**Hand-over note: state naval dockyard, trackless fillet welding carriage**

The dockyard welds long fillets between deck plate and stiffeners by hand. It is short of welders, and the bead wanders. It will tender for a trackless carriage that takes its own hand torches along the corner. We expect 300 a year over the framework. Lowest compliant bid wins, and wearing parts must be obtainable for ten years.

**Workplace**
- Steel plate at least 10 mm thick, tacks up to 4 mm high, spatter and dust.
- Stiffeners from 60 mm high, with a clear strip of 550 mm between them.
- Height at most 700 mm; mass with torch at most 15 kg.
- Lowered into compartments on a hook that needs a 22 mm eye.

**Welding**
- Up to 900 mm/min, both ways, with a steady pull of 156 N. It must keep its hold on the plate if power fails.
- Torches: 350 A, insulated necks 16 to 25 mm. The usual one is 22 mm with a 45 degree bend and a 20 mm cable. Torch and hanging cable: 3 kg.
- Work angle 42 to 52 degrees, lead angle 8 degrees each way.
- Fine setting across and up with gloved hands, against 50 N. Settings must stay put.
- At a bulkhead it stops travel and arc by itself, leaving at most 250 mm unwelded.
- A second torch may follow, so they want a mounting for it with 35 mm of adjustment.

**Electrical**
- 230 V site sockets, 25 W rating. A two-wire contact starts their wire feeder.
- A stop button must cut travel and arc. Welding current must not return through the earthed frame.

**Money**
- Works cost at most €1,400, for a tender price near €2,600. Processes and suppliers are open.

# The design

Axes: x toward the stiffener, y along the seam, z up from the plate. Sizes in mm.

## What holds it to the plate and in the corner

**1. Magnet grip.** The carriage weighs about 11.4 kg, or 112 N. A pull of 156 N on weight alone needs friction of 156/112 = 1.4, so it would slip. Two neodymium blocks of 70 x 30 x 12 add about 400 N, an estimate to be tested. The need falls to 156/512 = 0.30. An electromagnet loses: it draws on the 25 W and lets go when power fails.

**2. Four driven wheels.** With rear drive only, half the load grips and friction must reach 156/256 = 0.61, too much on dusty plate. A 04C chain therefore drives the front axle. The 50 mm wheels have silicone tyres, which stand heat and insulate. On the operator's side the guard's top stops 6 short of the cross slide. Ending there, the guard would leave the front 19 of the front wheel open to a hand, so its skirt runs on 2 below the slide and turns in 5.5 ahead of the tyre.

**3. Stiffener as guide.** Two arms, 291 apart, carry brass rollers. The leading arm is set slightly shorter, so the carriage steers into the corner. The rollers run 15 to 23 above the plate, well inside a 60 mm stiffener. At a tyre friction of 0.5, each takes 512 x 0.5/2 = 128 N.

## Fitting the drive into a narrow strip

**4. Upright motor.** The 24 V gear motor is 130.5 long with its shaft. Across the chassis there are only 123 between the walls; lengthways it would cross the magnet's lift shaft or an axle. It stands upright in the control box on the deck, which also keeps the box within the strip.

**5. Worm, no brake.** A 20:1 worm turns the rear axle. 130 rpm/20 x π x 50 = 1,021 mm/min. We assume 40% efficiency; below 50%, the wheels cannot drive it back, which saves a brake. The hardened 42CrMo4 worm runs in two 6902 bearings, against a bought bronze wheel in a greased case.

**6. Axles.** Stainless 303, 10 mm at the bearings. Each wheel carries 512/4 = 128 N at 47.5 from the bearing's middle: 6.1 N m, 62 MPa; the chain's pull of 137 N raises that to 70. On uneven plate two wheels may carry everything, which nearly doubles it. Fatigue at the notch of the pressed-on bearing ring has still to be worked out.

**7. Cast chassis.** A356 tub, 134 x 281, deck at 80. It replaces a weldment that would need many bosses and machining after welding. At 300 a year the cost aim allows a sand pattern but not a die.

## Releasing 400 N by hand

**8. Eccentric lift.** An eccentric of 6 throw raises the magnets 9.9. At the start its arm is 4.6: 400 N x 4.6 = 1.8 N m before friction, or 18 N on the 100 lever. A ball plunger holds both ends. Lever and shaft are S355 and 42CrMo4, because a released lever snaps down onto its stop.

## Keeping the wire in the corner

**9. Two equal hand slides.** The wire tip lies about 260 out from the angle pivot. Tilting from 40 to 55 degrees moves it 260 x 0.262 = 68 in height, so the stroke is 74. Motorised slides would be easier to use, but the cost aim rules them out. Using one set of pieces twice serves it too. M10 x 1.5 screws rise 3 degrees and lock themselves.

**10. Torch joints.** Friction joints set work angle, reach and lead. A tongue under the torch arm stops the torch turning when the reach lever is loosened. Vee jaws with laminate pads grip necks of 16 to 25.

**11. Torch in mid-length.** As drawn the wire lies between the axles, and at 8 degrees of forward lead 14 ahead of the front one, so neither end of a seam loses the whole carriage length.

**12. Post.** A 25 x 2 steel tube holds the cable 550 up, so it can bend down into the upright handle. A lower post would bend the cable more tightly. It also carries the lifting eye and a rack slide for the second torch.

## What each movement needs and gets

- **Travel:** 156 N x 25 = 3.9 N m at the axle; 3.9/(20 x 0.4) = 0.49 N m at the gearhead, which gives 1.25. The coupling takes 1.6.
- **Slides:** 50 N x 1.5/2π = 0.012 N m before friction, on 45 mm knobs.
- **Work angle:** 30 N x 146 = 4.4 N m; the M8 lever's friction is estimated at 20 N m.
- **Lead angle:** 10 N of cable pull x 236 = 2.4 N m; the pinch joint is estimated at 18 N m.
- **Guide arms:** 128 N; two M6 screws at 5 kN and friction 0.15 hold 1,500 N.
- **Upper slide:** rack and pinion, locked by a thumb screw.
- **Post:** a 76 N snag gives 76 x 470 = 36 N m at the deck; at the key hole (559 mm³) that is 64 MPa.

## Making

- **Chassis:** sand cast with 1.5 degrees of draft and 3 mm inner radii, then milled and painted.
- **Box, guard, chain case, bottom plate:** 5052 sheet, laser cut and bent, inner radius equal to thickness. The heat shield is stainless, the roller brackets and cable holders S355.
- **Slides, arms, saddle, jaws, gear case:** milled 6061.
- **Axles, worm, pins, lead screws, rollers, worm housing:** turned; the worm is then hardened and ground.
- **Post:** sawn tube with plugs and cross arm silver-brazed in.
- **Tyres:** moulded onto the hubs.
- **Magnet cage:** milled acetal. Pads are cut from phenolic laminate.
- **Bought:** motor, coupling, worm wheel, bearings, chain, magnets, switches, supply, levers and knobs. Standard sizes keep spares available.

## Cables

- Mains and trigger sockets sit on the operator's side, with angled plugs clear of the magnet lever.
- End-switch leads enter the box through one grommet.
- The panel leads hang in a loop, so the hood can stand beside the box while plugged in.
- The stop button cuts the 24 V to both motor and trigger relay.

## Assembly and service

1. Guide pins, bushes, end switches and post into the chassis; the upper slide's clamp is already on the post, since the cross arm bars its way from above.
2. Magnet lift without magnets.
3. Gear case, axles and bearings; then worm, shims and motor.
4. Pole plate and cage, then one magnet at a time; bottom plate.
5. Sprockets, chain, chain case, wheels, covers, lever.
6. Wired control box and hood.
7. Guide arms, slides, torch joints, upper slide, cable holders, eye, torch.

For service, a shoe in a slot takes up chain stretch from outside the case, once the magnet lever and guard are off. The torch comes out of its jaws after backing off two screws.

## Check against the brief

- **Speed 900 mm/min:** met both ways, 1,021.
- **Pull 156 N:** met by the drive; tyre grip to be tested.
- **Hold without power:** met by permanent magnets; their pull on 10 mm plate to be tested.
- **Height 700:** met, 634.
- **Strip 550:** met, 460 from lever grip to roller with the arms fully out.
- **Stiffener 60:** met; the roller tops reach 29 at their highest.
- **Mass 15 kg:** 11.4 kg estimated, to be weighed.
- **Tacks 4 mm:** met under the cases, 5.5; missed under the roller pins' heads, which keep 5.1 only if the brackets are set no lower than drawn. As drawn the heads clear 6.8, but an arm that is fully out can sag 0.3 + 204 x 0.6/85 = 1.7 in the play of its screws. The bracket's slot lets the heads down 2, and its play 0.25 more: that leaves 4.55 with the arm level, but only 2.8 when it sags. The slot's top end must therefore come down 2, which keeps 6.8 - 0.25 - 1.74 = 4.8. A slot that let them down 6 would leave only 0.55.
- **Hook eye 22:** met, 25.
- **Torch necks and 3 kg:** necks met; joint friction to be tested.
- **Work angle:** met, 40 to 55 as drawn and 38 to 53 with the neck square to the seam, but the height slide must be wound up before a steep angle is set.
- **Lead angle:** missed by the tilt joint alone, met by turning the torch in its jaws. The joint tilts 10 degrees each way, but as drawn the wire already points 14 degrees to the rear, so it only ranges from 7 to 21 that way. Turned 20 degrees, the round neck points square to the seam, and 11.4 more or less gives the lead: sin 45 x sin 11.4 = 0.14 = sin 8.
- **Setting against 50 N:** met; at a thread friction of 0.15 it takes 50 x 4.5 x tan 13 = 52 N mm, or 2.3 N at the knob's rim, and even three times that for rods that bind is 7 N. The slides stay put by their screws; the torch joints' hold is to be tested.
- **Unwelded end 250:** only just, so to be measured with their torch. From the lift shaft it is 152 to the rear switch, 69 to the neck and 25 more to the wire at 8 degrees of forward lead: 246. The front cable holder must be swung in before a tall bulkhead.
- **Stopping travel and arc:** switches at both ends and a stop button; function to be tested. Against a tall rear bulkhead only 7 are left behind the button's head, too little for a hand, so it must move to another wall of the box.
- **Second torch 35:** met, 40.
- **230 V, 25 W:** 230 V met, 25 W not shown. The rated pull takes 2.7 W at the wheels, 6.6 W at the gearhead; the losses of motor, control and supply have to be added. At the bridge's limit of 1 A the motor alone draws up to 24 W, so that limit may have to come down.
- **Feeder contact:** met, a relay contact on a two-pin socket.
- **Welding current:** tyres, roller bushes, switch plungers and torch pads insulate; to be tested. Shield, bottom plate, cases, magnets and roller pins only clear the work.
- **Wearing parts for ten years:** to be confirmed with suppliers; standard sizes help.
- **Cost:** not costed, so €1,400 is unproven until the pieces are priced, before the tender. Sand casting, hand slides, shared slide pieces and the brakeless worm serve it.

Trade-offs we accept, and hazards that must be cured before release:
- A cable snag of about (400 x 82 + 112 x 80)/550 = 76 N tips the carriage, so the cable must lie slack. A clamp on the chassis, at most 80 up, must take the pull first: tipping then needs 41,760/80 = 522 N, and the tyres slip at about 256. This need is missed so far: the clamp's place and the cable's way to it have to be worked out and tried, clear of the slide knob, the guide arm and the magnet lever.
- The magnet lever snaps down if let go. A rotary damper on the lift shaft, free on the way up, must slow it. This need is missed too: the damper's size follows from the magnet test, and its fixing from its size.
- The guide arms are reset when the direction changes.
- The box is sealed, but no IP number is claimed; a dust test must show that it keeps the dockyard's dust out.

Next, as the model that follows has neither the cable clamp nor the damper yet:
1. Work out and try the cable clamp.
2. Test the magnets, then size and draw the damper.
3. Move the stop button and shorten the brackets' slots.

All three hold up release, for safety.

design.py (build123d, millimetres) builds the pieces and their assembly, and ends with product, the parts list, where each made piece names the folder of its shop programs. Its other words: bodies: what moves as one, the first standing still; joins: how the copies of a body hold; joints: a tree, each at 0 in the pose drawn; flexible: thin and springy; stops: copies that meet at the end of a range; loops: pins that close a linkage; couples: gears, screws, belts and cables; followers: pushed along until they touch; rolls: how it runs on the floor; cables: drawn only; order: each copy with the way it comes from, and how far; show: about six seconds of the product at work; along: threaded on before the wire is fixed; slings: cloth or cord fast to two bodies; carries: the load of its use; yearly: how many are made in a year; spec: the ratings, loads, sizes and flows of such a product; drives: what moves each axis; tools: tool points with their payload. Part 1 of 5:

FILE: design.py
"""Trackless fillet welding carriage. x runs toward the stiffener, y along the seam, z up."""
import math

from build123d import *


X, Y, Z = Vector(1, 0, 0), Vector(0, 1, 0), Vector(0, 0, 1)
UP, DOWN = (Align.CENTER, Align.CENTER, Align.MIN), (Align.CENTER, Align.CENTER, Align.MAX)

# Threads (ISO 261), clearance holes (ISO 273), countersinks (ISO 10642) and fits
PITCH = {3: 0.5, 4: 0.7, 5: 0.8, 6: 1, 8: 1.25, 10: 1.5}
TAP_DRILL = {3: 2.5, 4: 3.3, 5: 4.2, 6: 5, 8: 6.8, 10: 8.5}
CLEAR = {3: 3.4, 4: 4.5, 5: 5.5, 6: 6.6, 8: 9, 10: 11}
SINK = {3: 6.8, 4: 9, 5: 11.2, 8: 18}
CLINCH_HOLE = {3: 4.2, 4: 5.4, 6: 8.7}
LEAD_IN = 0.5
RUN, SLIP, PRESS, BEARING_FIT = 0.05, 0.02, 0.05, 0.01  # off or on the shaft's diameter
UNDERSIZE = 0.02  # reamers for dowels that are pressed in
WASHER_T = {5: 1, 6: 1.6, 8: 1.6}
PIN_D, PIN_L = 3, 20  # spring pins ISO 8752
SLIT = 1.5

# Chassis
LEFT, RIGHT = -48, 86
FRONT, STEP, REAR = -155, -92, 126
RIM, NOSE, DECK = 7, 50, 80
SIDE_WALL, END_WALL, STEP_WALL, DECK_T = 5.5, 9, 7, 6
DRAFT, CAST_R = 1.5, 3
SIDES, SIDE_EDGE = ((LEFT, -X), (RIGHT, X)), 0.8
BOTTOM_T, BOTTOM_INSET, BOTTOM_LIP, BOTTOM_LIP_L, BOTTOM_SCREW_Y, BOTTOM_SCREW_Z = 1, 2, 21, 100, (-40, 40), 22
BOTTOM_TAB_X, BOTTOM_TAB_W, BOTTOM_TAB_TOP, BOTTOM_TAB_SCREW_Z = (-25, 60), 20, 22, 16
BOTTOM_SCREWS = [*[(Vector(x, y, BOTTOM_SCREW_Z), way) for x, way in SIDES for y in BOTTOM_SCREW_Y],
                 *[(Vector(x, y, BOTTOM_TAB_SCREW_Z), way) for y, way in ((FRONT, -Y), (REAR, Y)) for x in BOTTOM_TAB_X]]
KEEL = 5.5  # ground clearance under gear case and chain case
WIRE_WAY, WIRE_WAY_D, WIRE_D, WIRE_SPAN = (66, 101), 12, 3.5, 4.5
SWITCH_X, SWITCH_Z, SWITCH_D, SWITCH_L, SWITCH_TRAVEL = 19, 16.5, 12, 22, 3

# Wheel covers
COVER_FRONT, COVER_REAR, COVER_LIP, COVER_HEM = -79, 116, 20, 8
COVER_SCREW_Y, COVER_SCREW_Z, DRIVER_HOLE = (-55, 100), 68, 9
GUARD_W, GUARD_T = 64, 1.5
GUARD_FRONT, GUARD_NOSE, GUARD_NOSE_TOP, GUARD_NOSE_END = STEP + 6, -112, NOSE - 2, LEFT - 2  # the guard comes off with the cross slide in place
SHIELD_W, SHIELD_T, SHIELD_FRONT = 31, 1.5, -128

# Axles, wheels and chain
WHEEL_D, WHEEL_W, HUB_D, HUB_BOSS, HUB_WEB = 50, 20, 38, 1.5, 14
AXLE_Z, AXLE_D, AXLE_MID, AXLE_THREAD, AXLE_STUB = WHEEL_D / 2, 10, 12, 8, 26
CHAIN_PITCH, SPROCKET_TEETH, CHAIN_SPAN = 6.35, 14, 26  # ISO 606 04C
SPROCKET_L, SPROCKET_T, SPROCKET_PIN = 14, 2.8, 9.5
WHEELBASE = CHAIN_SPAN * CHAIN_PITCH
FRONT_AXLE = -80
REAR_AXLE = FRONT_AXLE + WHEELBASE
AXLES = FRONT_AXLE, REAR_AXLE
AXLE_BEARING_D, AXLE_BEARING_W, BEARING_FLANGE = 26, 8, 2  # F6000
SPACER_L, AXLE_PLAY = 18, 0.3  # the end play keeps the wheel nuts from loading the bearings
SPROCKET_X = LEFT - BEARING_FLANGE - SPACER_L
HUB_LEFT, HUB_RIGHT = SPROCKET_X - SPROCKET_L, RIGHT + BEARING_FLANGE + AXLE_PLAY
KEY, KEY_L, KEY_SEAT, KEY_WAY, KEY_AT = 3, 10, 1.8, 1.4, 7  # DIN 6885

# Chain case and tensioner: the shoe's travel takes up 1.3% of stretch
CHAIN_CASE_T, CHAIN_CASE_END, CHAIN_CASE_TOP, CHAIN_CASE_NOSE = 1.5, 21, 61, (28, 20)
PILLAR_L, PILLAR_STUD, PILLAR_Y, PILLAR_Z = 30, 8, (-57, 62), 21
CHAIN_CASE_X = LEFT - PILLAR_L - CHAIN_CASE_T
SPROCKET_R, CHAIN_H = CHAIN_PITCH / 2 / math.sin(math.pi / SPROCKET_TEETH), 6.02
SHOE_D, SHOE_L, SHOE_Y, SHOE_TRAVEL = 16, 14, -22, 20
SHOE_Z = AXLE_Z + SPROCKET_R + (CHAIN_H + SHOE_D) / 2

# Worm drive: a throated bronze wheel in a closed case, packed with 10 g of synthetic worm gear grease NLGI 0
MODULE, WHEEL_TEETH, WORM_PD, GEAR_W, BACKLASH = 1.5, 20, 18, 12, 0.15
HELIX = math.degrees(math.asin(MODULE / WORM_PD))
WHEEL_PD = MODULE * WHEEL_TEETH / math.cos(math.radians(HELIX))
WORM_LEAD = math.pi * WHEEL_PD / WHEEL_TEETH
WORM_CENTRES = round((WORM_PD + WHEEL_PD) / 2, 1)
WORM_X, WORM_Y = 45, REAR_AXLE - WORM_CENTRES
WORM_L, GEAR_D, GEAR_HUB, GEAR_HUB_END, GEAR_PIN = 22, 34, 22, 25, 20.5
WORM_JOURNAL, WORM_BEARING_D, WORM_BEARING_W, WORM_SPACER, SHIM = 15, 28, 7, 12, 0.5  # 6902; the shims are picked to leave no end play
WORM_SEAT = 50
WORM_STACK = WORM_BEARING_W + WORM_SPACER
WORM_SHIM = WORM_SEAT + WORM_STACK + WORM_BEARING_W
WORM_CLIP, MOTOR_PLATE_Z = WORM_SHIM + SHIM, WORM_SHIM + 2 * WORM_SPACER + SHIM
COUPLING_D, COUPLING_L, COUPLING_HUB, COUPLING_TONGUE, COUPLING_FLOAT, COUPLING_Z = 20, 20, 6.5, (5, 2.5), 0.3, WORM_SHIM + 3
QUILL_D, QUILL_FLANGE, QUILL_PCD, QUILL_PILOT, QUILL_TOP = 36, 56, 47, 38, MOTOR_PLATE_Z + 2
SPIGOT_D, SPIGOT_Z, SPIGOT_L, O_RING, O_RING_ROOT = 28, 42, 6, 1.5, 25.6
MOTOR_Z, MOTOR_SHAFT, MOTOR_FLAT, MOTOR_BOSS, MOTOR_PCD = QUILL_TOP + 4, 8, 7, 22, 28
GEAR_CASE_W, GEAR_CASE_TAIL, GEAR_CASE_TOP, WORM_ROOM, WORM_ROOM_Z = 34, 21, SPIGOT_Z + SPIGOT_L - 0.5, 23, 12.5
GEAR_SEAL_D, GEAR_SEAL_W, GEAR_BUSH, GEAR_BUSH_L = 35, 7, 14, 10  # DIN 3760, ISO 3547

# Magnet lift: a north and a south pole face the work, and pull about 400 N when down
LIFT_Z, LIFT_SHAFT, LIFT_BUSH, THROW, ECCENTRIC_D, ECCENTRIC_L = 50, 10, 12, 6, 26, 24  # eccentric and guide pins run in MoS2 grease
LIFT_FROM, PAST_CENTRE = 40, 5  # the eccentric starts so far below level, and ends so far past its top
LIFT_SWING = LIFT_FROM + 90 + PAST_CENTRE
ECCENTRIC_Y, ECCENTRIC_Z = THROW * math.cos(math.radians(LIFT_FROM)), LIFT_Z - THROW * math.sin(math.radians(LIFT_FROM))
MAGNET_L, MAGNET_W, MAGNET_T, MAGNET_Z, MAGNET_Y, MAGNET_SPAN, MAGNET_SCREWS = 70, 30, 12, 7.5, 2.5, 38, 50
CAGE_L, CAGE_W, CAGE_T, CAGE_PLAY, CAGE_SCREWS = 78, 76, 10, 0.4, 56
POLE_L, POLE_W, POLE_T = 72, 72, 6
POLE_Z = MAGNET_Z + MAGNET_T
HANGER_X, HANGER_T, HANGER_L, HANGER_HEAD, HANGER_SHOULDER, HANGER_TOP, HANGER_SCREWS = -12, 12, 82, 44, 50, 63, 44
GUIDE_PIN_D, GUIDE_PIN_L, GUIDE_PIN_SPAN, GUIDE_PIN_Z, GUIDE_BOSS_Z = 6, 40, 68, 33, 64
ECCENTRIC_X = HANGER_X + HANGER_T / 2 - ECCENTRIC_L
ECCENTRIC_PIN = 5
COLLAR_X, COLLAR_D, COLLAR_T, COLLAR_L, COLLAR_PIN, DETENT_R, STOP_PIN_D, STOP_PIN_L = RIGHT + 1.2, 40, 5, 15, 10, 14, 6, 16
COLLAR_PIN_D, COLLAR_PIN_WALL, COLLAR_PIN_TAPER, COLLAR_PIN_SLOT = 4, 0.8, 0.75, 0.48  # ISO 8752; it takes the blow on the stop when the lever is let go and the magnet snaps down
DETENT_D, DETENT_GAP = 2, 0.2  # the ball meets the hole's rim at 35 degrees, and rides out even when dry
LEVER_L, LEVER_W, LEVER_T, LEVER_FLATS, LEVER_X = 100, 16, 6, 7, LEFT - GUARD_W - 25  # ISO 13854 finger gap to the guard
GRIP_D, GRIP_L, GRIP_THREAD = 18, 40, 16
CLIP_X = LEFT - 1.2

# Guide arms
ARM_TAIL, ARM_END, ARM_H, ARM_T, ARM_Z = -107, 213, 25, 10, 37.5
ARM_SLOT, ARM_HOLE = (-60, 173), (203, 33)
ARM_SCREW_X = -25, 60
BRACKET_T, BRACKET_W, BRACKET_Z, BRACKET_H, BRACKET_SCREW_Z = 3, 20, 24, 33, 45
ROLLER_X, ROLLER_D, ROLLER_W, ROLLER_BORE, SHOULDER_L = 229, 26, 8, 12, 10.2  # a plastic bush and disc keep welding current out of the arm

# Control box
BOX_LEFT, BOX_RIGHT, BOX_EAVE, BOX_FRONT, BOX_BACK, BOX_TOP = -46, 85, -77, 20, 118, 258
BOX_SLOPE, BOX_OVERHANG = 14, 28
BOX_T, BOX_GAP, BOX_TAB, BEAD = 2, 0.5, 22, 5
SEAL_W, SEAL_T, SEAL_GAP, SEAL_STOP_D = 8, 3, 2, 7.1  # the base's edges bite a third into the hood's sponge strip; standoffs keep the gap
EAVE_Z = BOX_TOP - (BOX_RIGHT - BOX_EAVE) * math.tan(math.radians(BOX_SLOPE))
WAIST_Z = EAVE_Z - (BOX_LEFT - BOX_EAVE) / math.tan(math.radians(BOX_OVERHANG))
ROOF = Pos(BOX_EAVE, 0, EAVE_Z) * Rot(0, -BOX_SLOPE, 0)
HOOD_SCREWS_RIGHT = [(BOX_BACK - 13, z) for z in (96, 225)]
HOOD_SCREWS_LEFT = [(BOX_FRONT + 14, z) for z in (97, 145)]
BOX_SCREWS = [(-29, 34), (-11, 75), (70, 32)]
MAINS_AT, TRIGGER_AT, FUSE_AT, EARTH_AT = (72, 137), (75, 103), (52, 103), (50, 128)  # y, z on the left wall
STOP_AT, ROCKER_AT, SUPPLY_AT, BOARD_AT = (-4, 195), (-36, 195), (-11, 123), (47, 152)  # x, z on the back wall
ROCKER_CUT = 22, 19.4  # the mains switch snaps in on its gasket
REST_W, REST_Y, REST_TONGUE, REST_H, REST_FACE, REST_STUDS = 50, (67, 110), 24, 34, 88, [(-25, 75), (3, 75)]  # the supply's rest
DECK_EARTH_AT, FLOOR_EARTH_AT = (9, 32), (0, 46)
HOOD_EARTH_AT, PANEL_EARTH_AT = (57, 0), (-27, -22)  # from the panel's middle
TAG_T, TAG_REACH, TAG_BARREL, LOCK_WASHER_T, SUPPLY_SCREWS = 0.8, 11, 3.6, {3: 0.4, 4: 0.5}, 55
BOARD_W, BOARD_H, BOARD_T, BOARD_SCREWS, STANDOFF_L = 56, 104, 1.6, (47, 95), 8
PANEL_AT, PANEL_L, PANEL_W, PANEL_T, PANEL_SCREWS, PANEL_WINDOW = (67, 81), 126, 70, 2, (114, 58), (100, 58)
PANEL_SEAL_T, PANEL_SEAL_GAP = 1, 0.8
TOGGLES_AT, SPEED_AT, START_AT, LAMP_AT, READOUT_AT = [(-41, -17), (-41, 13)], (-12, 0), (19, -16), (36, -5), (29, 14)
READOUT_WINDOW, READOUT_SCREWS = (24, 15), 32
TAB_SLOT, TAB_SLOT_AT = (2, 2.6), 7.4  # the potentiometer's tab and face shut it
DIAL_R, DIAL_TICKS, DIAL_SWEEP = 15.5, 15, 300

# Cross and height slides: X along the screw toward the knob, Z from the back to the open face
SLIDE_L, SLIDE_W, SLIDE_H, SLIDE_END = 120, 58, 36, 8
SLIDE_STROKE = 74  # 68 of it follow the wire through the work angles
SLIDE_FLOOR, SLIDE_WALL, SLIDE_AXIS, ROD_SPAN, ROD_D, ROD_SEAT = 9, 4, 18, 32, 8, 3
SCREW_D, SCREW_STEM, SLIDE_BUSH, BUSH_FLANGE, THRUST_T, NUT_D, NUT_L = 10, 8, 10, 1, 0.5, 16, 16
BLOCK_L, BLOCK_W, BLOCK_TOP, BLOCK_SCREWS = SLIDE_L - 2 * (BUSH_FLANGE + THRUST_T) - SLIDE_STROKE, 48, SLIDE_H + 1, (20, 16)
BLOCK_PAD, BLOCK_STEP, ROD_BUSH_L = 30, 25, 10  # the folded bellows lie on the block's steps
BELLOWS_W, BELLOWS_T, BELLOWS_FOLD, BELLOWS_FOLDS = 49, 0.4, 10, 12
END_SCREWS = [(side * v, w) for v, w in ((20, SLIDE_FLOOR / 2), (ROD_SPAN / 2, SLIDE_AXIS)) for side in (-1, 1)]
FOOT_SCREWS, FOOT_BORE, BACK_SCREWS = [(u, 8.5) for u in (-19, -35, -51)], 5.5, (-40, 0, 40)
KNOB_AT, KNOB_D, KNOB_H, KNOB_HUB, KNOB_BORE, KNOB_PIN = 94, 45, 26, 16, 14, 6
CROSS_X, CROSS_Z, HEIGHT_X, HEIGHT_Z = -52, NOSE + SLIDE_W / 2, -69, 179
CROSS_SET, HEIGHT_SET = CROSS_X - HEIGHT_X, 0  # where each block stands, from mid-stroke
PLATE_T, PLATE_Y = 6, STEP - BLOCK_TOP
PLATE_OUTLINE = [(-116, 64), (-10, 64), (-37, 246), (-101, 246)]
CROSS = Plane((CROSS_X, STEP, CROSS_Z), x_dir=-X, z_dir=-Y).location
HEIGHT = Plane((HEIGHT_X, PLATE_Y, HEIGHT_Z), x_dir=Z, z_dir=Y).location

# Work-angle hub and torch arm
SADDLE_Y, SADDLE_T, SADDLE_H = PLATE_Y + BLOCK_TOP, 8, 60
PIVOT_X, PIVOT_Z, PIVOT_D, PIVOT_END, PIVOT_THREAD = -30, 188, 18, 14, 12
HUB_R, HUB_W, HUB_EAR, HUB_EAR_TOP, HUB_LEVER, HUB_PLAY = 16, 22, 33, 12, 22, 0.2
WORK_ANGLES, WORK_STOP_R, WORK_STOP_D, WORK_STOP_DEPTH = (40, 55), 12.5, 3, 4.5
ARM_YAW, TORCH_YAW = -14, 20
TORCH_ARM_ENDS, TORCH_ARM_W, TORCH_ARM_T, TORCH_ARM_SLOT, REACH = (-34, 84), 24, 10, (40, 72), 70
TORCH_ARM = Pos(PIVOT_X + HUB_LEVER, SADDLE_Y + SADDLE_T + HUB_PLAY / 2 + HUB_W / 2, PIVOT_Z - HUB_R) * Rot(0, 0, ARM_YAW)
HUB_SCREW, HUB_DOWELS, HUB_DOWEL_D, HUB_DOWEL_L, HUB_DOWEL_IN = (-10.5, 0), [(-18, 0), (5, 7.5)], 4, 12, 4  # they key the arm to the hub
TONGUE_W, TONGUE_H, TONGUE_PLAY, WAY_FROM, WAY_DEPTH, LUG_HEAD, LUG_HEAD_H = 12, 3, 0.06, 22, 3.2, 22, 6  # the lug's tongue runs in a way under the arm

# Swivel, torch clamp and torch: X along the tilt pin, heights from the plate
SWIVEL = TORCH_ARM * Pos(REACH, 0, HUB_R - PIVOT_Z) * Rot(0, 0, TORCH_YAW - ARM_YAW)
LUG_T, LUG_W, LUG_TOP, LUG_BOTTOM = 14, 26, PIVOT_Z - HUB_R - TORCH_ARM_T, 115
TILT_Z, TILT_D, TILT_STUB, TILT_COLLAR, TILT_COLLAR_T, TILT_PINCH_Z, TILT_RANGE = 143, 12, 16, 24, 8, 131, (-10, 10)
TILT_SEAT, TILT_SEAT_L, TILT_CROSS_PIN, TILT_PLAY, TILT_STOP_R = 10, 13, 7, 0.15, 9.5
TORCH_X, NECK_D, PAD_T, PAD_W, PAD_H, PAD_FROM = 60, 22, 1.5, 10, 24, 6
JAW_Z, JAW_H, JAW_W, JAW_GAP, JAW_BACK, CAP_BACK, JAW_SCREWS, JAW_SCREW_Z, VEE_R = 124, 35, 50, 12, 30, 32, 36, TILT_Z, 5.5
VEE = (NECK_D / 2 + PAD_T) * math.sqrt(2)
WING_SLEEVE = 12
NECK_BEND_Z, NECK_BEND_R, NECK_ANGLE, SWAN_D, NOZZLE_D, NOZZLE_L, STAND_OFF = 125, 20, 45, 16, 24, 75, 22
WORK_ANGLE = math.degrees(math.atan(1 / math.tan(math.radians(NECK_ANGLE)) / math.cos(math.radians(TORCH_YAW))))  # of the wire to the plate, seen along the seam
WORK_RANGE = [round(end - WORK_ANGLE, 1) for end in WORK_ANGLES]
HANDLE_ROWS = [(168, -16, 15, 15), (180, -23, 15, 17), (205, -31, 12, 18), (240, -35, 8, 18), (275, -34, 7, 18), (305, -31, 8, 18), (335, -27, 10, 18)]  # z, x from, x to, half width
HANDLE_SEAM, HANDLE_SCREWS = 0.6, [(0, 200), (-3, 232), (-9, 322)]
TRIGGER_OUTLINE = [(0, 180), (16, 180), (24, 208), (25, 246), (8, 256), (0, 256)]
TAIL_X, TAIL_Z, TAIL_RING, TAIL_BOOT, LEAD_D = -8.5, HANDLE_ROWS[-1][0], 14, 30, 20

# Post and cable holders
POST_X, POST_D, POST_WALL, POST_TOP = 15, 25, 2, 584
POST_SEAT, POST_PLAY, POST_BOSS_Z, POST_BOSS_R, PLUG_L, FOOT_PLUG_L = 17, 0.1, 56.5, 17, 20, 11
POST_KEY_D, POST_KEY_L, POST_KEY_Z = 5, 36, DECK - 2.5  # a cross pin that lies in a slot of the deck
EYE_YAW, EYE_NUT_H = 138, 5
CROSS_ARM_Z, CROSS_ARM_D, CROSS_ARM_ENDS = 532, 14, (-118, 14)  # it passes through both walls of the post
HOLDER_BLOCK_X, HOLDER_BLOCK_Z, HOLDER_BLOCK_W, HOLDER_LEVER = (-50, 19), (-12, 10), 24, -38
HOLDER_PINCH = 12
HOLDERS = [(-99, 264), (-28, 231)]  # y of the lever, direction of the strip
HOLDER_LEVER_YAW = 141
HOLDER_T, HOLDER_W, HOLDER_TAIL, HOLDER_REACH, HOLDER_VEE, CAP_L, WING_SPAN, WING_L = 3, 30, 20, 108, 11, 68, 50, 60
SLEEVE_D, SLEEVE_L = 22, 32
LEAD_RISE = SLEEVE_D / 2 * math.sqrt(2) - HOLDER_VEE

# Upper slide, for a second torch: origin on the post's axis
UPPER = Pos(POST_X, 0, 0) * Rot(0, 0, 13)
CASE_L, CASE_W, CASE_H, CASE_Y, CASE_Z, LID_T = 156, 50, 46, 38, 320, 4
CASE_POCKET, CASE_FLOOR, CASE_WALLS = (-18, 50), 5, (3, 6.5)
LID_SCREWS = [(-66, 38), (-22, 20), (66, 38)]
RACK_Y, RACK_W, RACK_H, RACK_PLAY, RACK_MODULE, RACK_STROKE = 50, 12, 12, 0.1, 1, 40
PINION_X, PINION_TEETH = -52, 18
RACK_TOP = CASE_Z + CASE_H - RACK_PLAY
RACK_Z = CASE_Z + CASE_H - RACK_H
PINION_Z = RACK_Z + RACK_MODULE - RACK_MODULE * PINION_TEETH / 2
DRAG_SCREW_X, DRAG_GROOVE = (0, 22), 2.5
LOCK_X, LOCK_L = -8, 10  # a thumb screw locks the rack from behind
CLAMP_H, CLAMP_W, CLAMP_ENDS, CLAMP_PINCH_Y = 22, 42, (-30, 48), -21
CLAMP_SCREWS = [(-12, CASE_Y), (12, CASE_Y)]


def at(point, way=Z, x_dir=None):
    """The place at a point whose Z looks that way."""
    return Plane(point, x_dir=x_dir, z_dir=way).location


def grid(length, width):
    return [(a * length / 2, b * width / 2) for a in (-1, 1) for b in (-1, 1)]


def span(x0, x1, y0, y1, radius=0, mode=Mode.ADD):
    """A rectangle between limits, in the open sketch."""
    with Locations(((x0 + x1) / 2, (y0 + y1) / 2)):
        if radius:
            RectangleRounded(x1 - x0, y1 - y0, radius, mode=mode)
        else:
            Rectangle(x1 - x0, y1 - y0, mode=mode)


def tapped(size, depth):
    """Blind threads at the open locations, drilled three pitches deeper."""
    Cylinder(size / 2, depth, align=DOWN, mode=Mode.SUBTRACT)
    Cylinder(TAP_DRILL[size] / 2, depth + 3 * PITCH[size], align=DOWN, mode=Mode.SUBTRACT)


def drilled(d, depth):
    Cylinder(d / 2, depth, align=DOWN, mode=Mode.SUBTRACT)


def seat(d, depth, mouth=None):
    """A bore with a lead-in, or with a countersink as wide as mouth."""
    mouth = mouth or d + 2 * LEAD_IN
    drilled(d, depth)
    Cone(d / 2, mouth / 2, (mouth - d) / 2, align=DOWN, mode=Mode.SUBTRACT)


def arc_slot(radius, start, end, width):
    """The sketch of a curved slot about the origin."""
    with BuildSketch(mode=Mode.PRIVATE) as slot:
        with BuildLine(mode=Mode.PRIVATE):
            path = CenterArc((0, 0), radius, start, end - start)
        SlotArc(path, width)
    return slot.sketch


def steps(start, *lengths, bore=False, edge=LEAD_IN):
    """The (r, z) line of a turned outside or bore from its (diameter, end) steps, with a lead-in on each open corner."""
    way, points, z0 = -1 if bore else 1, [], start
    for k, (d, z1) in enumerate(lengths):
        r = d / 2
        before, after = (not 0 <= i < len(lengths) or way * (d - lengths[i][0]) > 3 * edge for i in (k - 1, k + 1))
        points += [(r - way * edge, z0), (r, z0 + edge)] if before else [(r, z0)]
        points += [(r, z1 - edge), (r - way * edge, z1)] if after else [(r, z1)]
        z0 = z1
    return points


def half_section(outside, bore=None):
    """The sketch that a turned piece is revolved from."""
    with BuildSketch(Plane.XZ, mode=Mode.PRIVATE) as section:
        Polygon(*outside, *(bore[::-1] if bore else [(0, outside[-1][1]), (0, outside[0][1])]), align=None)
    return section.sketch


def groove(d, z0, z1):
    """The sketch of a groove down to diameter d."""
    return half_section([(d / 2 + 6, z0), (d / 2 + 6, z1)], [(d / 2, z0), (d / 2, z1)])


def strip(plane, line, t):
    """The section of a bent sheet: the metal lies left of the line, and each bend has an inner radius of one thickness."""
    line = [Vector(p) for p in line]
    ways = [(b - a).normalized() for a, b in zip(line, line[1:])]
    pairs = list(zip([ways[0], *ways], [*ways, ways[-1]]))
    other = [p + Z.cross(a + b) * (t / (1 + a.dot(b))) for p, (a, b) in zip(line, pairs)]
    with BuildSketch(plane, mode=Mode.PRIVATE) as section:
        Polygon(*line, *other[::-1], align=None)
        for p, q, (a, b) in list(zip(line, other, pairs))[1:-1]:
            for corner, radius in zip((p, q) if a.cross(b).Z > 0 else (q, p), (2 * t, t)):
                fillet(section.vertices().sort_by_distance(corner)[0], radius)
    return section.sketch


def inset(corners, insets):
    """The corners of a polygon whose sides are each moved inward."""
    corners = [Vector(p) for p in corners]
    ways = [(b - a).normalized() for a, b in zip(corners, corners[1:] + corners[:1])]
    return [p + (ways[k] * insets[k - 1] - ways[k - 1] * insets[k]) / ways[k - 1].cross(ways[k]).Z for k, p in enumerate(corners)]


def flange(a, b, y, way, depth, margins=(1, 1), t=BOX_T):
    """Folds a flange from the edge a-b of a wall whose outer face lies at y; the bend stops short of a and b by the margins."""
    a, b = Vector(a.X, y, a.Y), Vector(b.X, y, b.Y)
    along = (b - a).normalized()
    out = Y.cross(along)
    plane = Plane(a + along * margins[0], x_dir=out, z_dir=out.cross(way))
    extrude(strip(plane, [(-1, 0), (2 * t, 0), (2 * t, depth)], t), amount=(b - a).length - sum(margins), dir=along)


def gear_outline(module, teeth, pitch_d, backlash):
    """The sketch of a 20 degree involute wheel with a tooth on +X."""
    angle = math.radians(20)
    base, tip, root = pitch_d / 2 * math.cos(angle), pitch_d / 2 + module, pitch_d / 2 - 1.25 * module

    def flank(r, side, tooth):
        roll = math.acos(base / max(r, base))
        half = math.pi / 2 / teeth - backlash / pitch_d + math.tan(angle) - angle - math.tan(roll) + roll
        return Vector(r, 0).rotate(Axis.Z, 360 * tooth / teeth + side * math.degrees(half))

    radii = [base + (tip - base) * k / 4 for k in range(5)]
    with BuildSketch(mode=Mode.PRIVATE) as outline:
        with BuildLine():
            for k in range(teeth):
                for side in (-1, 1):
                    Line(flank(root, side, k), flank(base, side, k))
                    Spline([flank(r, side, k) for r in radii])
                RadiusArc(flank(tip, -1, k), flank(tip, 1, k), -tip)
                RadiusArc(flank(root, 1, k), flank(root, -1, k + 1), -root)
        make_face()
    return outline.sketch


# ---------------------------------------------------------------- chassis and covers

BOSSES = [(POST_X, 0, POST_BOSS_Z, POST_BOSS_R), *[(HANGER_X, MAGNET_Y + side * GUIDE_PIN_SPAN / 2, GUIDE_BOSS_Z, 7) for side in (-1, 1)]]  # under the deck: x, y, z, radius


def make_chassis_casting(stock=0):
    """The tub as cast, with stock on the faces that are milled."""
    ceiling, flare = DECK - DECK_T, stock * math.tan(math.radians(DRAFT))
    with BuildPart() as room:
        for front, top in ((FRONT + END_WALL, NOSE - DECK_T), (STEP + STEP_WALL, ceiling)):
            with BuildSketch(Plane.XY.offset(RIM - stock)):
                span(LEFT + SIDE_WALL - flare, RIGHT - SIDE_WALL + flare, front - flare, REAR - END_WALL + flare)
            extrude(amount=top - RIM + stock, taper=DRAFT)
        fillet([e for e in room.edges() if e.center().Z > RIM + 1], CAST_R)
    with BuildPart() as tub:
        with BuildSketch(Plane.YZ.offset(LEFT - stock)):
            span(FRONT - stock, REAR + stock, RIM - stock, NOSE + stock)
            span(STEP - stock, REAR + stock, RIM - stock, DECK + stock)
        extrude(amount=RIGHT - LEFT + 2 * stock)
        if stock:
            draft(tub.faces().filter_by(Axis.Z, reverse=True), Plane.XY.offset(DECK + stock), 1)
            fillet(tub.edges().filter_by(Axis.X).sort_by_distance((0, STEP, NOSE))[0], CAST_R)
        add(room.part, mode=Mode.SUBTRACT)
        for x, y, z, r in BOSSES:
            with Locations((x, y, z - stock)):
                Cone(r - 0.1 * stock, r + 0.1 * (ceiling - z), ceiling - z + stock, align=UP)
        fillet([e for e in tub.edges().filter_by(GeomType.CIRCLE) if e.is_closed and abs(e.arc_center.Z - ceiling) < 0.01], CAST_R)
    return tub.part


def post_key_slot():
    with BuildSketch(Plane.XY.offset(DECK), mode=Mode.PRIVATE) as slot, Locations((POST_X, 0)):
        SlotCenterToCenter(POST_KEY_L, POST_KEY_D + POST_PLAY)
    return slot.sketch


def make_chassis():
    with BuildPart() as chassis:
        add(make_chassis_casting())
        chamfer([edge for end in (0, -1) for edge in chassis.faces().sort_by(Axis.X)[end].edges()], SIDE_EDGE)
        for x, way in SIDES:
            with Locations(*[at((x, y, AXLE_Z), way) for y in AXLES]):
                seat(AXLE_BEARING_D - BEARING_FIT, 10)  # M7
            with Locations(at((x, 0, LIFT_Z), way)):
                seat(LIFT_BUSH, 10)
            with Locations(*[at((x, y, COVER_SCREW_Z), way) for y in COVER_SCREW_Y]):
                drilled(4, 10)
        with Locations(at((RIGHT, DETENT_R, LIFT_Z), X)):
            drilled(6, 10)  # ball plunger
        with Locations(at((RIGHT, -DETENT_R, LIFT_Z), X)):
            seat(STOP_PIN_D - UNDERSIZE, 10)
        for y, way in ((FRONT, -Y), (REAR, Y)):
            with Locations(*[at((x, y, ARM_Z), way) for x in ARM_SCREW_X]):
                drilled(6, 12)
            with Locations(at((SWITCH_X, y, SWITCH_Z), way)):
                drilled(SWITCH_D, 12)
        with Locations(*[CROSS * Pos(u, v) for u, v in FOOT_SCREWS]):
            drilled(5, 12)
        with Locations((POST_X, 0, DECK)):
            seat(POST_D + POST_PLAY, POST_SEAT)
        extrude(post_key_slot(), amount=-POST_KEY_D - POST_PLAY, mode=Mode.SUBTRACT)
        with Locations(at((POST_X, 0, POST_BOSS_Z), -Z)):
            seat(CLEAR[8], DECK - POST_BOSS_Z, SINK[8])
        with Locations((WORM_X, WORM_Y, DECK)):
            seat(QUILL_D, DECK_T)
            with PolarLocations(QUILL_PCD / 2, 4):
                drilled(4, DECK_T)
        with Locations(*[(x, y, DECK) for x, y in (*BOX_SCREWS, DECK_EARTH_AT)]):
            drilled(4, DECK_T)
        with Locations((*WIRE_WAY, DECK)):
            seat(WIRE_WAY_D, DECK_T)
        with Locations(*[at(point, way) for point, way in BOTTOM_SCREWS]):
            drilled(4, 10)
        with Locations(*[at((LEFT, y, PILLAR_Z), -X) for y in PILLAR_Y]):
            drilled(5, 10)
        with Locations(*[at((HANGER_X, MAGNET_Y + side * GUIDE_PIN_SPAN / 2, GUIDE_BOSS_Z), -Z) for side in (-1, 1)]):
            seat(GUIDE_PIN_D - UNDERSIZE, GUIDE_PIN_Z + GUIDE_PIN_L - GUIDE_BOSS_Z)
    return chassis.part


def make_bottom_plate():
    """It is screwed on by its lips, so that no head stands in the ground clearance."""
    floor, top, window = RIM - BOTTOM_T, RIM + BOTTOM_LIP, GEAR_CASE_W / 2 + 0.5
    with BuildPart() as plate:
        with BuildSketch(Plane.XY.offset(floor)):
            span(LEFT + BOTTOM_INSET, RIGHT - BOTTOM_INSET, FRONT + BOTTOM_INSET, REAR - BOTTOM_INSET, 3)
        extrude(amount=BOTTOM_T)
        line = [(FRONT - BOTTOM_T, BOTTOM_TAB_TOP), (FRONT - BOTTOM_T, floor), (REAR + BOTTOM_T, floor), (REAR + BOTTOM_T, BOTTOM_TAB_TOP)]
        for x in BOTTOM_TAB_X:
            extrude(strip(Plane.YZ.offset(x), line, BOTTOM_T), amount=BOTTOM_TAB_W / 2, both=True)
        line = [(LEFT - BOTTOM_T, top), (LEFT - BOTTOM_T, floor), (RIGHT + BOTTOM_T, floor), (RIGHT + BOTTOM_T, top)]
        extrude(strip(Plane.XZ, line, BOTTOM_T), amount=BOTTOM_LIP_L / 2, both=True)
        with BuildSketch(Plane.XY.offset(floor)):  # the gear case fills this window
            span(WORM_X - window, WORM_X + window, WORM_Y - window, REAR_AXLE + GEAR_CASE_TAIL + 0.5, 0.5)
        extrude(amount=BOTTOM_T, mode=Mode.SUBTRACT)
        with Locations(*[at(point, -way) for point, way in BOTTOM_SCREWS]):
            drilled(CLEAR[4], BOTTOM_T)
    return plate.part


def make_chain_guard():
    skirt = LEFT - GUARD_W
    with BuildPart() as guard:
        line = [(LEFT, DECK - COVER_LIP), (LEFT, DECK), (skirt, DECK), (skirt, COVER_HEM)]
        extrude(strip(Plane.XZ.offset(-COVER_REAR), line, GUARD_T), amount=COVER_REAR - GUARD_FRONT)
        line = [(skirt, COVER_FRONT), (skirt, GUARD_NOSE), (GUARD_NOSE_END, GUARD_NOSE)]  # runs on below the cross slide, and in ahead of the wheel
        extrude(strip(Plane.XY.offset(COVER_HEM), line, GUARD_T), amount=GUARD_NOSE_TOP - COVER_HEM)
        with Locations(*[at((skirt, y, COVER_SCREW_Z), -X) for y in COVER_SCREW_Y]):
            drilled(DRIVER_HOLE, GUARD_T)
            drilled(CLEAR[4], GUARD_W)
        with Locations(at((skirt, 0, LIFT_Z), -X)):
            drilled(LIFT_SHAFT + 3, GUARD_T)
    return guard.part


def make_chain_case():
    """A tray between the wheels and the chassis that shuts in the chain and both sprockets. X runs along the chain, and the chassis lies toward -Y."""
    front, rear, (run, rise) = FRONT_AXLE - CHAIN_CASE_END, REAR_AXLE + CHAIN_CASE_END, CHAIN_CASE_NOSE
    corners = inset([(front, KEEL), (rear, KEEL), (rear, CHAIN_CASE_TOP), (front + run, CHAIN_CASE_TOP), (front, CHAIN_CASE_TOP - rise)], [2 * CHAIN_CASE_T] * 5)
    with BuildPart() as case:
        with BuildSketch(Plane.XZ):
            Polygon(*corners, align=None)
            for row, z, d in ((AXLES, AXLE_Z, PIN_L + 2), ([0], LIFT_Z, LIFT_SHAFT + 1), (PILLAR_Y, PILLAR_Z, CLEAR[5]), (BOTTOM_SCREW_Y, BOTTOM_SCREW_Z, DRIVER_HOLE)):
                with Locations(*[(y, z) for y in row]):
                    Circle(d / 2, mode=Mode.SUBTRACT)
            with Locations((SHOE_Y, SHOE_Z - SHOE_TRAVEL / 2)):
                SlotCenterToCenter(SHOE_TRAVEL, CLEAR[6], rotation=90, mode=Mode.SUBTRACT)
        extrude(amount=CHAIN_CASE_T)
        for a, b in zip(corners, corners[1:] + corners[:1]):
            flange(a, b, 0, -Y, LEFT - GUARD_T - CHAIN_CASE_X, (0.5, 0.5), CHAIN_CASE_T)
    return case.part


SHOE_LINE = steps(0, (SHOE_D, SHOE_L))


def make_chain_shoe():
    with BuildPart() as shoe:
        revolve(half_section(SHOE_LINE), Axis.Z)
        with Locations((0, 0, SHOE_L)):
            drilled(6, SHOE_L)
    return shoe.part


def make_heat_shield():
    skirt = RIGHT + SHIELD_W
    with BuildPart() as shield:
        line = [(skirt, COVER_HEM), (skirt, DECK), (RIGHT, DECK), (RIGHT, DECK - COVER_LIP)]
        extrude(strip(Plane.XZ.offset(-COVER_REAR), line, SHIELD_T), amount=COVER_REAR - COVER_FRONT)
        with BuildSketch(Plane.YZ.offset(skirt)) as nose:  # runs on past the front wheel
            Polygon((COVER_FRONT, COVER_HEM), (COVER_FRONT, DECK - 4), (SHIELD_FRONT, DECK - 14), (SHIELD_FRONT, COVER_HEM), align=None)
            fillet(nose.vertices().group_by(Axis.X)[0], 5)
        extrude(amount=-SHIELD_T)
        with Locations(*[at((skirt, y, COVER_SCREW_Z), X) for y in COVER_SCREW_Y]):
            drilled(DRIVER_HOLE, SHIELD_T)
            drilled(CLEAR[4], SHIELD_W)
        with Locations(at((RIGHT + SHIELD_T, 0, LIFT_Z), X)):
            drilled(COLLAR_D + 4, SHIELD_T)
    return shield.part


# ---------------------------------------------------------------- travel drive

AXLE_ENDS = HUB_LEFT - HUB_WEB + 0.5, HUB_RIGHT + HUB_WEB - 0.5
AXLE_LINE = steps(
    HUB_LEFT - AXLE_STUB, (AXLE_THREAD, AXLE_ENDS[0]), (AXLE_D - SLIP, LEFT - BEARING_FLANGE),
    (AXLE_D + BEARING_FIT, LEFT - BEARING_FLANGE + AXLE_BEARING_W), (AXLE_MID, HUB_RIGHT - AXLE_BEARING_W),
    (AXLE_D + BEARING_FIT, HUB_RIGHT), (AXLE_D - SLIP, AXLE_ENDS[1]), (AXLE_THREAD, HUB_RIGHT + AXLE_STUB))
AXLE_GROOVES = (6.2, AXLE_ENDS[0] - 2.5, AXLE_ENDS[0]), (6.2, AXLE_ENDS[1], AXLE_ENDS[1] + 2.5)  # thread reliefs
AXLE_KEYS = HUB_LEFT - KEY_AT, HUB_RIGHT + KEY_AT


def make_axle():
    with BuildPart() as axle:
        revolve(half_section(AXLE_LINE), Axis.Z)
        for sizes in AXLE_GROOVES:
            revolve(groove(*sizes), Axis.Z, mode=Mode.SUBTRACT)
        with BuildSketch(Plane.YZ.offset(AXLE_D / 2 - KEY_SEAT)):
            with Locations(*[(0, z) for z in AXLE_KEYS]):
                SlotOverall(KEY_L, KEY, rotation=90)
        extrude(amount=KEY, mode=Mode.SUBTRACT)
        with Locations(*[at((AXLE_MID / 2, 0, z), X) for z in (SPROCKET_X - SPROCKET_PIN, WORM_X + GEAR_PIN)]):
            drilled(PIN_D, AXLE_MID)
    return axle.part


AXLE_SPACER_LINES = steps(0, (14, SPACER_L), edge=0.3), steps(0, (AXLE_D + 0.2, SPACER_L), bore=True, edge=0.3)


def make_axle_spacer():
    with BuildPart() as spacer:
        revolve(half_section(*AXLE_SPACER_LINES), Axis.Z)
    return spacer.part


WHEEL_HUB_LINES = steps(0, (16, HUB_BOSS), (HUB_D, HUB_BOSS + WHEEL_W), edge=0.3), steps(0, (AXLE_D, HUB_WEB), (28, HUB_BOSS + WHEEL_W), bore=True, edge=0.3)


def make_wheel_hub():
    with BuildPart() as hub:
        revolve(half_section(*WHEEL_HUB_LINES), Axis.Z)
        with BuildSketch():
            span(0, AXLE_D / 2 + KEY_WAY, -KEY / 2, KEY / 2)
        extrude(amount=HUB_WEB, mode=Mode.SUBTRACT)
    return hub.part


def make_tyre():
    with BuildPart() as tyre:
        with BuildSketch(Plane.XZ) as section:
            span(HUB_D / 2, WHEEL_D / 2, HUB_BOSS + 0.5, HUB_BOSS + WHEEL_W - 0.5)
            fillet(section.vertices().group_by(Axis.X)[-1], 1.5)
        revolve(axis=Axis.Z)
    return tyre.part


WORM_FROM, WORM_TO, WORM_TOP = AXLE_Z - WORM_L / 2, AXLE_Z + WORM_L / 2, COUPLING_Z + COUPLING_HUB
WORM_TIP, WORM_NECK = WORM_PD + 2 * MODULE, 13.5
WORM_BEVEL = (WORM_TIP - WORM_NECK) / 2  # takes the feather edges off the thread's ends
WORM_LINE = [(WORM_NECK / 2, WORM_FROM), (WORM_TIP / 2, WORM_FROM + WORM_BEVEL),
             *steps(WORM_FROM, (WORM_TIP, WORM_SEAT - 4), (19, WORM_SEAT), (WORM_JOURNAL + BEARING_FIT, COUPLING_Z), (MOTOR_SHAFT - SLIP, WORM_TOP))[2:]]
WORM_BACK = [(WORM_TIP / 2, WORM_TO - WORM_BEVEL), (WORM_NECK / 2, WORM_TO)]
WORM_GROOVES = (WORM_NECK, WORM_TO, WORM_SEAT - 3), (14.3, WORM_CLIP, WORM_CLIP + 1.1)  # run-out; DIN 471
WORM_ROOT = WORM_PD - 2.5 * MODULE


def worm_gap(d):
    """The width of the worm's groove at diameter d."""
    return WORM_LEAD / 2 + (d - WORM_PD) * math.tan(math.radians(20))


def make_worm():
    over = WORM_PD + 3 * MODULE
    with BuildPart() as turn:
        with BuildLine():
            path = Helix(WORM_LEAD, WORM_LEAD, WORM_PD / 2)
        with BuildSketch(Plane.XZ):
            Polygon(*[(d / 2, side * worm_gap(d) / 2) for d, side in ((WORM_ROOT, -1), (over, -1), (over, 1), (WORM_ROOT, 1))], align=None)
        sweep(path=path, is_frenet=True)
    with BuildPart() as worm:
        revolve(half_section(WORM_LINE), Axis.Z)
        revolve(half_section([(WORM_TIP, z) for _, z in WORM_BACK], WORM_BACK), Axis.Z, mode=Mode.SUBTRACT)
        for sizes in WORM_GROOVES:
            revolve(groove(*sizes), Axis.Z, mode=Mode.SUBTRACT)
        for k in range(-3, 3):
            with Locations((0, 0, AXLE_Z + k * WORM_LEAD)):
                add(turn.part, mode=Mode.SUBTRACT)
        with Locations((MOTOR_FLAT, 0, COUPLING_Z + LEAD_IN)):
            Box(MOTOR_SHAFT, MOTOR_SHAFT, COUPLING_HUB, align=UP, mode=Mode.SUBTRACT)  # flat for the coupling's set screw
    return worm.part


def make_gear_case():
    """It rides on the axle by a bush and a lip seal; the worm housing's spigot keeps it from turning."""
    front = WORM_Y - GEAR_CASE_W / 2
    with BuildPart() as case:
        with BuildSketch(Plane.YZ) as outline:
            span(front, REAR_AXLE + GEAR_CASE_TAIL, KEEL, GEAR_CASE_TOP)
            fillet(outline.vertices().group_by(Axis.X)[-1].sort_by(Axis.Y)[-1], GEAR_CASE_TAIL)
        extrude(amount=GEAR_CASE_W / 2, both=True)
        with Locations(at((GEAR_CASE_W / 2, REAR_AXLE, AXLE_Z), X)):
            seat(GEAR_SEAL_D, GEAR_CASE_W - GEAR_BUSH_L)
        with Locations(at((-GEAR_CASE_W / 2, REAR_AXLE, AXLE_Z), -X)):
            seat(GEAR_BUSH, GEAR_BUSH_L)
        with Locations((0, WORM_Y, GEAR_CASE_TOP)):
            seat(SPIGOT_D, SPIGOT_L)
            drilled(WORM_ROOM, GEAR_CASE_TOP - WORM_ROOM_Z)
            drilled(6, GEAR_CASE_TOP)  # grease plug
    return case.part


O_RING_Z = SPIGOT_Z + 2.5
QUILL_LINES = (steps(SPIGOT_Z, (SPIGOT_D - 2 * RUN, SPIGOT_Z + SPIGOT_L), (QUILL_D - RUN, DECK), (QUILL_FLANGE, QUILL_TOP)),
               steps(SPIGOT_Z, (WORM_TIP + 1, WORM_SEAT), (WORM_BEARING_D, MOTOR_PLATE_Z), (QUILL_PILOT, QUILL_TOP), bore=True))
QUILL_GROOVE = O_RING_ROOT, O_RING_Z - 1, O_RING_Z + 1


def make_worm_housing():
    with BuildPart() as housing:
        revolve(half_section(*QUILL_LINES), Axis.Z)
        revolve(groove(*QUILL_GROOVE), Axis.Z, mode=Mode.SUBTRACT)
        with Locations((0, 0, QUILL_TOP)), PolarLocations(QUILL_PCD / 2, 4):
            drilled(CLEAR[4], QUILL_TOP - DECK)
    return housing.part


WORM_SPACER_LINES = steps(0, (WORM_BEARING_D - 0.1, WORM_SPACER), edge=0.3), steps(0, (24.5, WORM_SPACER), bore=True, edge=0.3)


def make_bearing_spacer():
    with BuildPart() as spacer:
        revolve(half_section(*WORM_SPACER_LINES), Axis.Z)
    return spacer.part


MOTOR_PLATE_LINES = (steps(MOTOR_PLATE_Z, (QUILL_PILOT - RUN, QUILL_TOP), (QUILL_FLANGE, MOTOR_Z)),
                     steps(MOTOR_PLATE_Z, (12, MOTOR_Z - 2.7), (MOTOR_BOSS + 0.1, MOTOR_Z), bore=True, edge=0.3))


def make_motor_plate():
    with BuildPart() as plate:
        revolve(half_section(*MOTOR_PLATE_LINES), Axis.Z)
        with Locations(at((0, 0, MOTOR_PLATE_Z), -Z)):
            with PolarLocations(QUILL_PCD / 2, 4):
                drilled(CLEAR[4], MOTOR_Z - MOTOR_PLATE_Z)
            with PolarLocations(MOTOR_PCD / 2, 4, 45):
                seat(CLEAR[3], MOTOR_Z - MOTOR_PLATE_Z, SINK[3])
    return plate.part


# ---------------------------------------------------------------- magnet lift

LIFT_SHAFT_LINE = steps(LEVER_X - LEVER_T + 0.3, (LIFT_SHAFT, COLLAR_X + COLLAR_L + 1))
LIFT_SHAFT_GROOVE = 8, CLIP_X - 1.05, CLIP_X  # DIN 6799


def make_lift_shaft():
    end = LIFT_SHAFT_LINE[0][1]
    with BuildPart() as shaft:
        revolve(half_section(LIFT_SHAFT_LINE), Axis.Z)
        revolve(groove(*LIFT_SHAFT_GROOVE), Axis.Z, mode=Mode.SUBTRACT)
        with Locations(*[(0, side * (LEVER_FLATS + LIFT_SHAFT) / 2, LEVER_X) for side in (-1, 1)]):
            Box(LIFT_SHAFT, LIFT_SHAFT, LEVER_T, align=DOWN, mode=Mode.SUBTRACT)
        with Locations(at((0, 0, end), -Z)):
            tapped(4, 11)
        for d, z in ((PIN_D, ECCENTRIC_X + ECCENTRIC_PIN), (COLLAR_PIN_D, COLLAR_X + COLLAR_PIN)):
            with Locations(at((LIFT_SHAFT / 2, 0, z), X)):
                drilled(d, LIFT_SHAFT)
    return shaft.part


ECCENTRIC_LINE = steps(0, (ECCENTRIC_D - 0.1, ECCENTRIC_L))


def make_eccentric():
    with BuildPart() as eccentric:
        revolve(half_section(ECCENTRIC_LINE), Axis.Z)
        with Locations((0, -THROW, ECCENTRIC_L)):
            seat(LIFT_SHAFT, ECCENTRIC_L)
        with Locations(at((ECCENTRIC_D / 2, -THROW, ECCENTRIC_PIN), X)):
            drilled(PIN_D, ECCENTRIC_D)
    return eccentric.part


COLLAR_LINES = steps(0, (COLLAR_D, COLLAR_T), (PIN_L, COLLAR_L)), steps(0, (LIFT_SHAFT, COLLAR_L), bore=True)


def make_detent_collar():
    plunger = 90 + LIFT_FROM
    with BuildPart() as collar:
        revolve(half_section(*COLLAR_LINES), Axis.Z)
        extrude(arc_slot(DETENT_R, plunger + 180 - LIFT_SWING, plunger + 180, STOP_PIN_D + 0.2), amount=COLLAR_T, mode=Mode.SUBTRACT)
        with Locations(*[Rot(0, 0, plunger - turn) * Pos(DETENT_R, 0, COLLAR_T) for turn in (0, LIFT_SWING)]):
            drilled(DETENT_D, COLLAR_T)  # the ball drops in at both ends of the swing
        with Locations(at((PIN_L / 2, 0, COLLAR_PIN), X)):
            drilled(COLLAR_PIN_D, PIN_L)
    return collar.part


def make_magnet_lever():
    with BuildPart() as lever:
        with BuildSketch() as eye:
            Circle(LIFT_SHAFT / 2 + 0.1)
            Rectangle(2 * LIFT_SHAFT, LEVER_FLATS + 0.2, mode=Mode.INTERSECT)
        with BuildSketch(Plane.XY.rotated((0, 0, 90 + LIFT_FROM))) as blade:
            Circle(11)
            with Locations((LEVER_L / 2, 0)):
                SlotCenterToCenter(LEVER_L, LEVER_W)
            with Locations((LEVER_L, 0)):
                Circle(CLEAR[6] / 2, mode=Mode.SUBTRACT)
        extrude(blade.sketch, amount=LEVER_T)
        extrude(eye.sketch, amount=LEVER_T, mode=Mode.SUBTRACT)
    return lever.part


def make_magnet_hanger():
    foot = POLE_Z + POLE_T
    with BuildPart() as hanger:
        with BuildSketch(Plane.YZ) as outline:
            span(-HANGER_L / 2, HANGER_L / 2, foot, HANGER_SHOULDER)
            span(-HANGER_HEAD / 2, HANGER_HEAD / 2, foot, HANGER_TOP)
            fillet([v for v in outline.vertices() if abs(v.X) < HANGER_L / 2 - 1 and v.Y > foot + 1], 4.5)
            with Locations((0, ECCENTRIC_Z)):
                SlotCenterToCenter(THROW + 3, ECCENTRIC_D, mode=Mode.SUBTRACT)
        extrude(amount=HANGER_T / 2, both=True)
        with Locations(*[(0, side * GUIDE_PIN_SPAN / 2, HANGER_SHOULDER) for side in (-1, 1)]):
            seat(GUIDE_PIN_D + 0.2, HANGER_SHOULDER)
        with Locations(*[at((0, side * HANGER_SCREWS / 2, foot), -Z) for side in (-1, 1)]):
            tapped(5, 12)
    return hanger.part

def make_pole_plate():
    with BuildPart() as plate:
        with BuildSketch():
            RectangleRounded(POLE_L, POLE_W, 4)
            with Locations(*[(HANGER_X, side * POLE_W / 2) for side in (-1, 1)]):  # the guide pins pass as it rises
                SlotCenterToCenter(POLE_W - GUIDE_PIN_SPAN, GUIDE_PIN_D + 2, rotation=90, mode=Mode.SUBTRACT)
        extrude(amount=POLE_T)
        with Locations(*[(x, y, POLE_T) for x, y in grid(MAGNET_SCREWS, MAGNET_SPAN)]):
            drilled(4, POLE_T)
        with Locations(*[at((HANGER_X, side * HANGER_SCREWS / 2, 0), -Z) for side in (-1, 1)]):
            seat(CLEAR[5], POLE_T, SINK[5])
        with Locations((0, 0, POLE_T)), GridLocations(CAGE_SCREWS, 0, 2, 1):
            seat(CLEAR[4], POLE_T, SINK[4])
    return plate.part


def make_magnet_cage():
    """Its windows lead each magnet to its screw holes, and keep the two apart."""
    with BuildPart() as cage:
        with BuildSketch():
            RectangleRounded(CAGE_L, CAGE_W, 4)
            with GridLocations(0, MAGNET_SPAN, 1, 2):
                Rectangle(MAGNET_L + CAGE_PLAY, MAGNET_W + CAGE_PLAY, mode=Mode.SUBTRACT)
        extrude(amount=CAGE_T)
        with Locations((0, 0, CAGE_T)), GridLocations(CAGE_SCREWS, 0, 2, 1):
            drilled(4, CAGE_T)
    return cage.part


# ---------------------------------------------------------------- guide arms

def make_guide_arm():
    with BuildPart() as arm:
        with BuildSketch(Plane.XZ):
            span(ARM_TAIL, ARM_END, ARM_Z - ARM_H / 2, ARM_Z + ARM_H / 2)
            with Locations((sum(ARM_SLOT) / 2, ARM_Z)):
                SlotCenterToCenter(ARM_SLOT[1] - ARM_SLOT[0], CLEAR[6], mode=Mode.SUBTRACT)
            with Locations(ARM_HOLE):
                Circle(CLEAR[5] / 2, mode=Mode.SUBTRACT)
        extrude(amount=ARM_T / 2, both=True)
        with Locations(at((ARM_END, 0, BRACKET_SCREW_Z), X)):
            tapped(5, 11)
    return arm.part


def make_roller_bracket():
    with BuildPart() as bracket:
        line = [(ARM_END, BRACKET_Z + BRACKET_H), (ARM_END, BRACKET_Z), (ROLLER_X + 10, BRACKET_Z)]
        extrude(strip(Plane.XZ, line, BRACKET_T), amount=BRACKET_W / 2, both=True)
        with BuildSketch(Plane.YZ.offset(ARM_END)), Locations((0, BRACKET_SCREW_Z - 2)):
            SlotCenterToCenter(8, CLEAR[5], rotation=90)  # sets the roller's height, 6 up and 2 down; set lower than drawn, the pin's head may touch the tacks when the arm sags in its play
        extrude(amount=BRACKET_T, mode=Mode.SUBTRACT)
        with Locations((ROLLER_X, 0, BRACKET_Z + BRACKET_T)):
            drilled(8.2, BRACKET_T)
    return bracket.part


ROLLER_LINES = steps(0, (ROLLER_D, ROLLER_W)), steps(0, (ROLLER_BORE, ROLLER_W), bore=True)


def make_guide_roller():
    with BuildPart() as roller:
        revolve(half_section(*ROLLER_LINES), Axis.Z)
    return roller.part


# ---------------------------------------------------------------- control box

def box_corners(*insets):
    """Corners (x, z) of the box's end wall with its floor, right side, roof, overhang and left side each moved inward."""
    return inset([(BOX_LEFT, DECK), (BOX_RIGHT, DECK), (BOX_RIGHT, BOX_TOP), (BOX_EAVE, EAVE_Z), (BOX_LEFT, WAIST_Z)], insets)


def make_box_hood():
    bend, depth, ear = 2 * BOX_T, BOX_BACK - BOX_FRONT, DECK + SEAL_W - BOX_T
    corners = box_corners(0, 0, bend, 0, BOX_T + SEAL_GAP + bend)
    with BuildPart() as hood:
        with BuildSketch(Plane.XZ.offset(-BOX_FRONT)):
            Polygon((BOX_LEFT, DECK), *corners[1:4], (BOX_LEFT, WAIST_Z), (corners[0].X, WAIST_Z), (corners[0].X, ear), (BOX_LEFT, ear), align=None)
        extrude(amount=-BOX_T)
        flange(corners[2], corners[3], BOX_FRONT, Y, depth, (bend + 1, 0))
        flange(Vector(corners[0].X, WAIST_Z), corners[0], BOX_FRONT, Y, BOX_TAB, (BOX_T, SEAL_W))
        wall = [(BOX_RIGHT, DECK), (BOX_RIGHT, BOX_TOP), (BOX_EAVE, EAVE_Z)]  # folded down from the roof
        extrude(strip(Plane.XZ.offset(-BOX_BACK), wall, BOX_T), amount=depth - bend - 1)
        with BuildSketch(Plane.YZ.offset(BOX_RIGHT)):
            span(BOX_FRONT + BOX_T + BOX_GAP, BOX_BACK, DECK, BOX_TOP - bend - BOX_T - 1)
        extrude(amount=-BOX_T)
        with BuildSketch(Plane(ROOF * Pos(PANEL_AT))):
            RectangleRounded(*PANEL_WINDOW, 3)
            with Locations(*grid(*PANEL_SCREWS)):
                Circle(CLINCH_HOLE[3] / 2)
            with Locations(HOOD_EARTH_AT):
                Circle(2)
        extrude(amount=-BOX_T, mode=Mode.SUBTRACT)
        with Locations(*[at((BOX_RIGHT, y, z), X) for y, z in HOOD_SCREWS_RIGHT]):
            drilled(5, BOX_T)
        with Locations(*[at((BOX_LEFT + BOX_T + SEAL_GAP, y, z), -X) for y, z in HOOD_SCREWS_LEFT]):
            drilled(SEAL_STOP_D, BOX_T)
    return hood.part
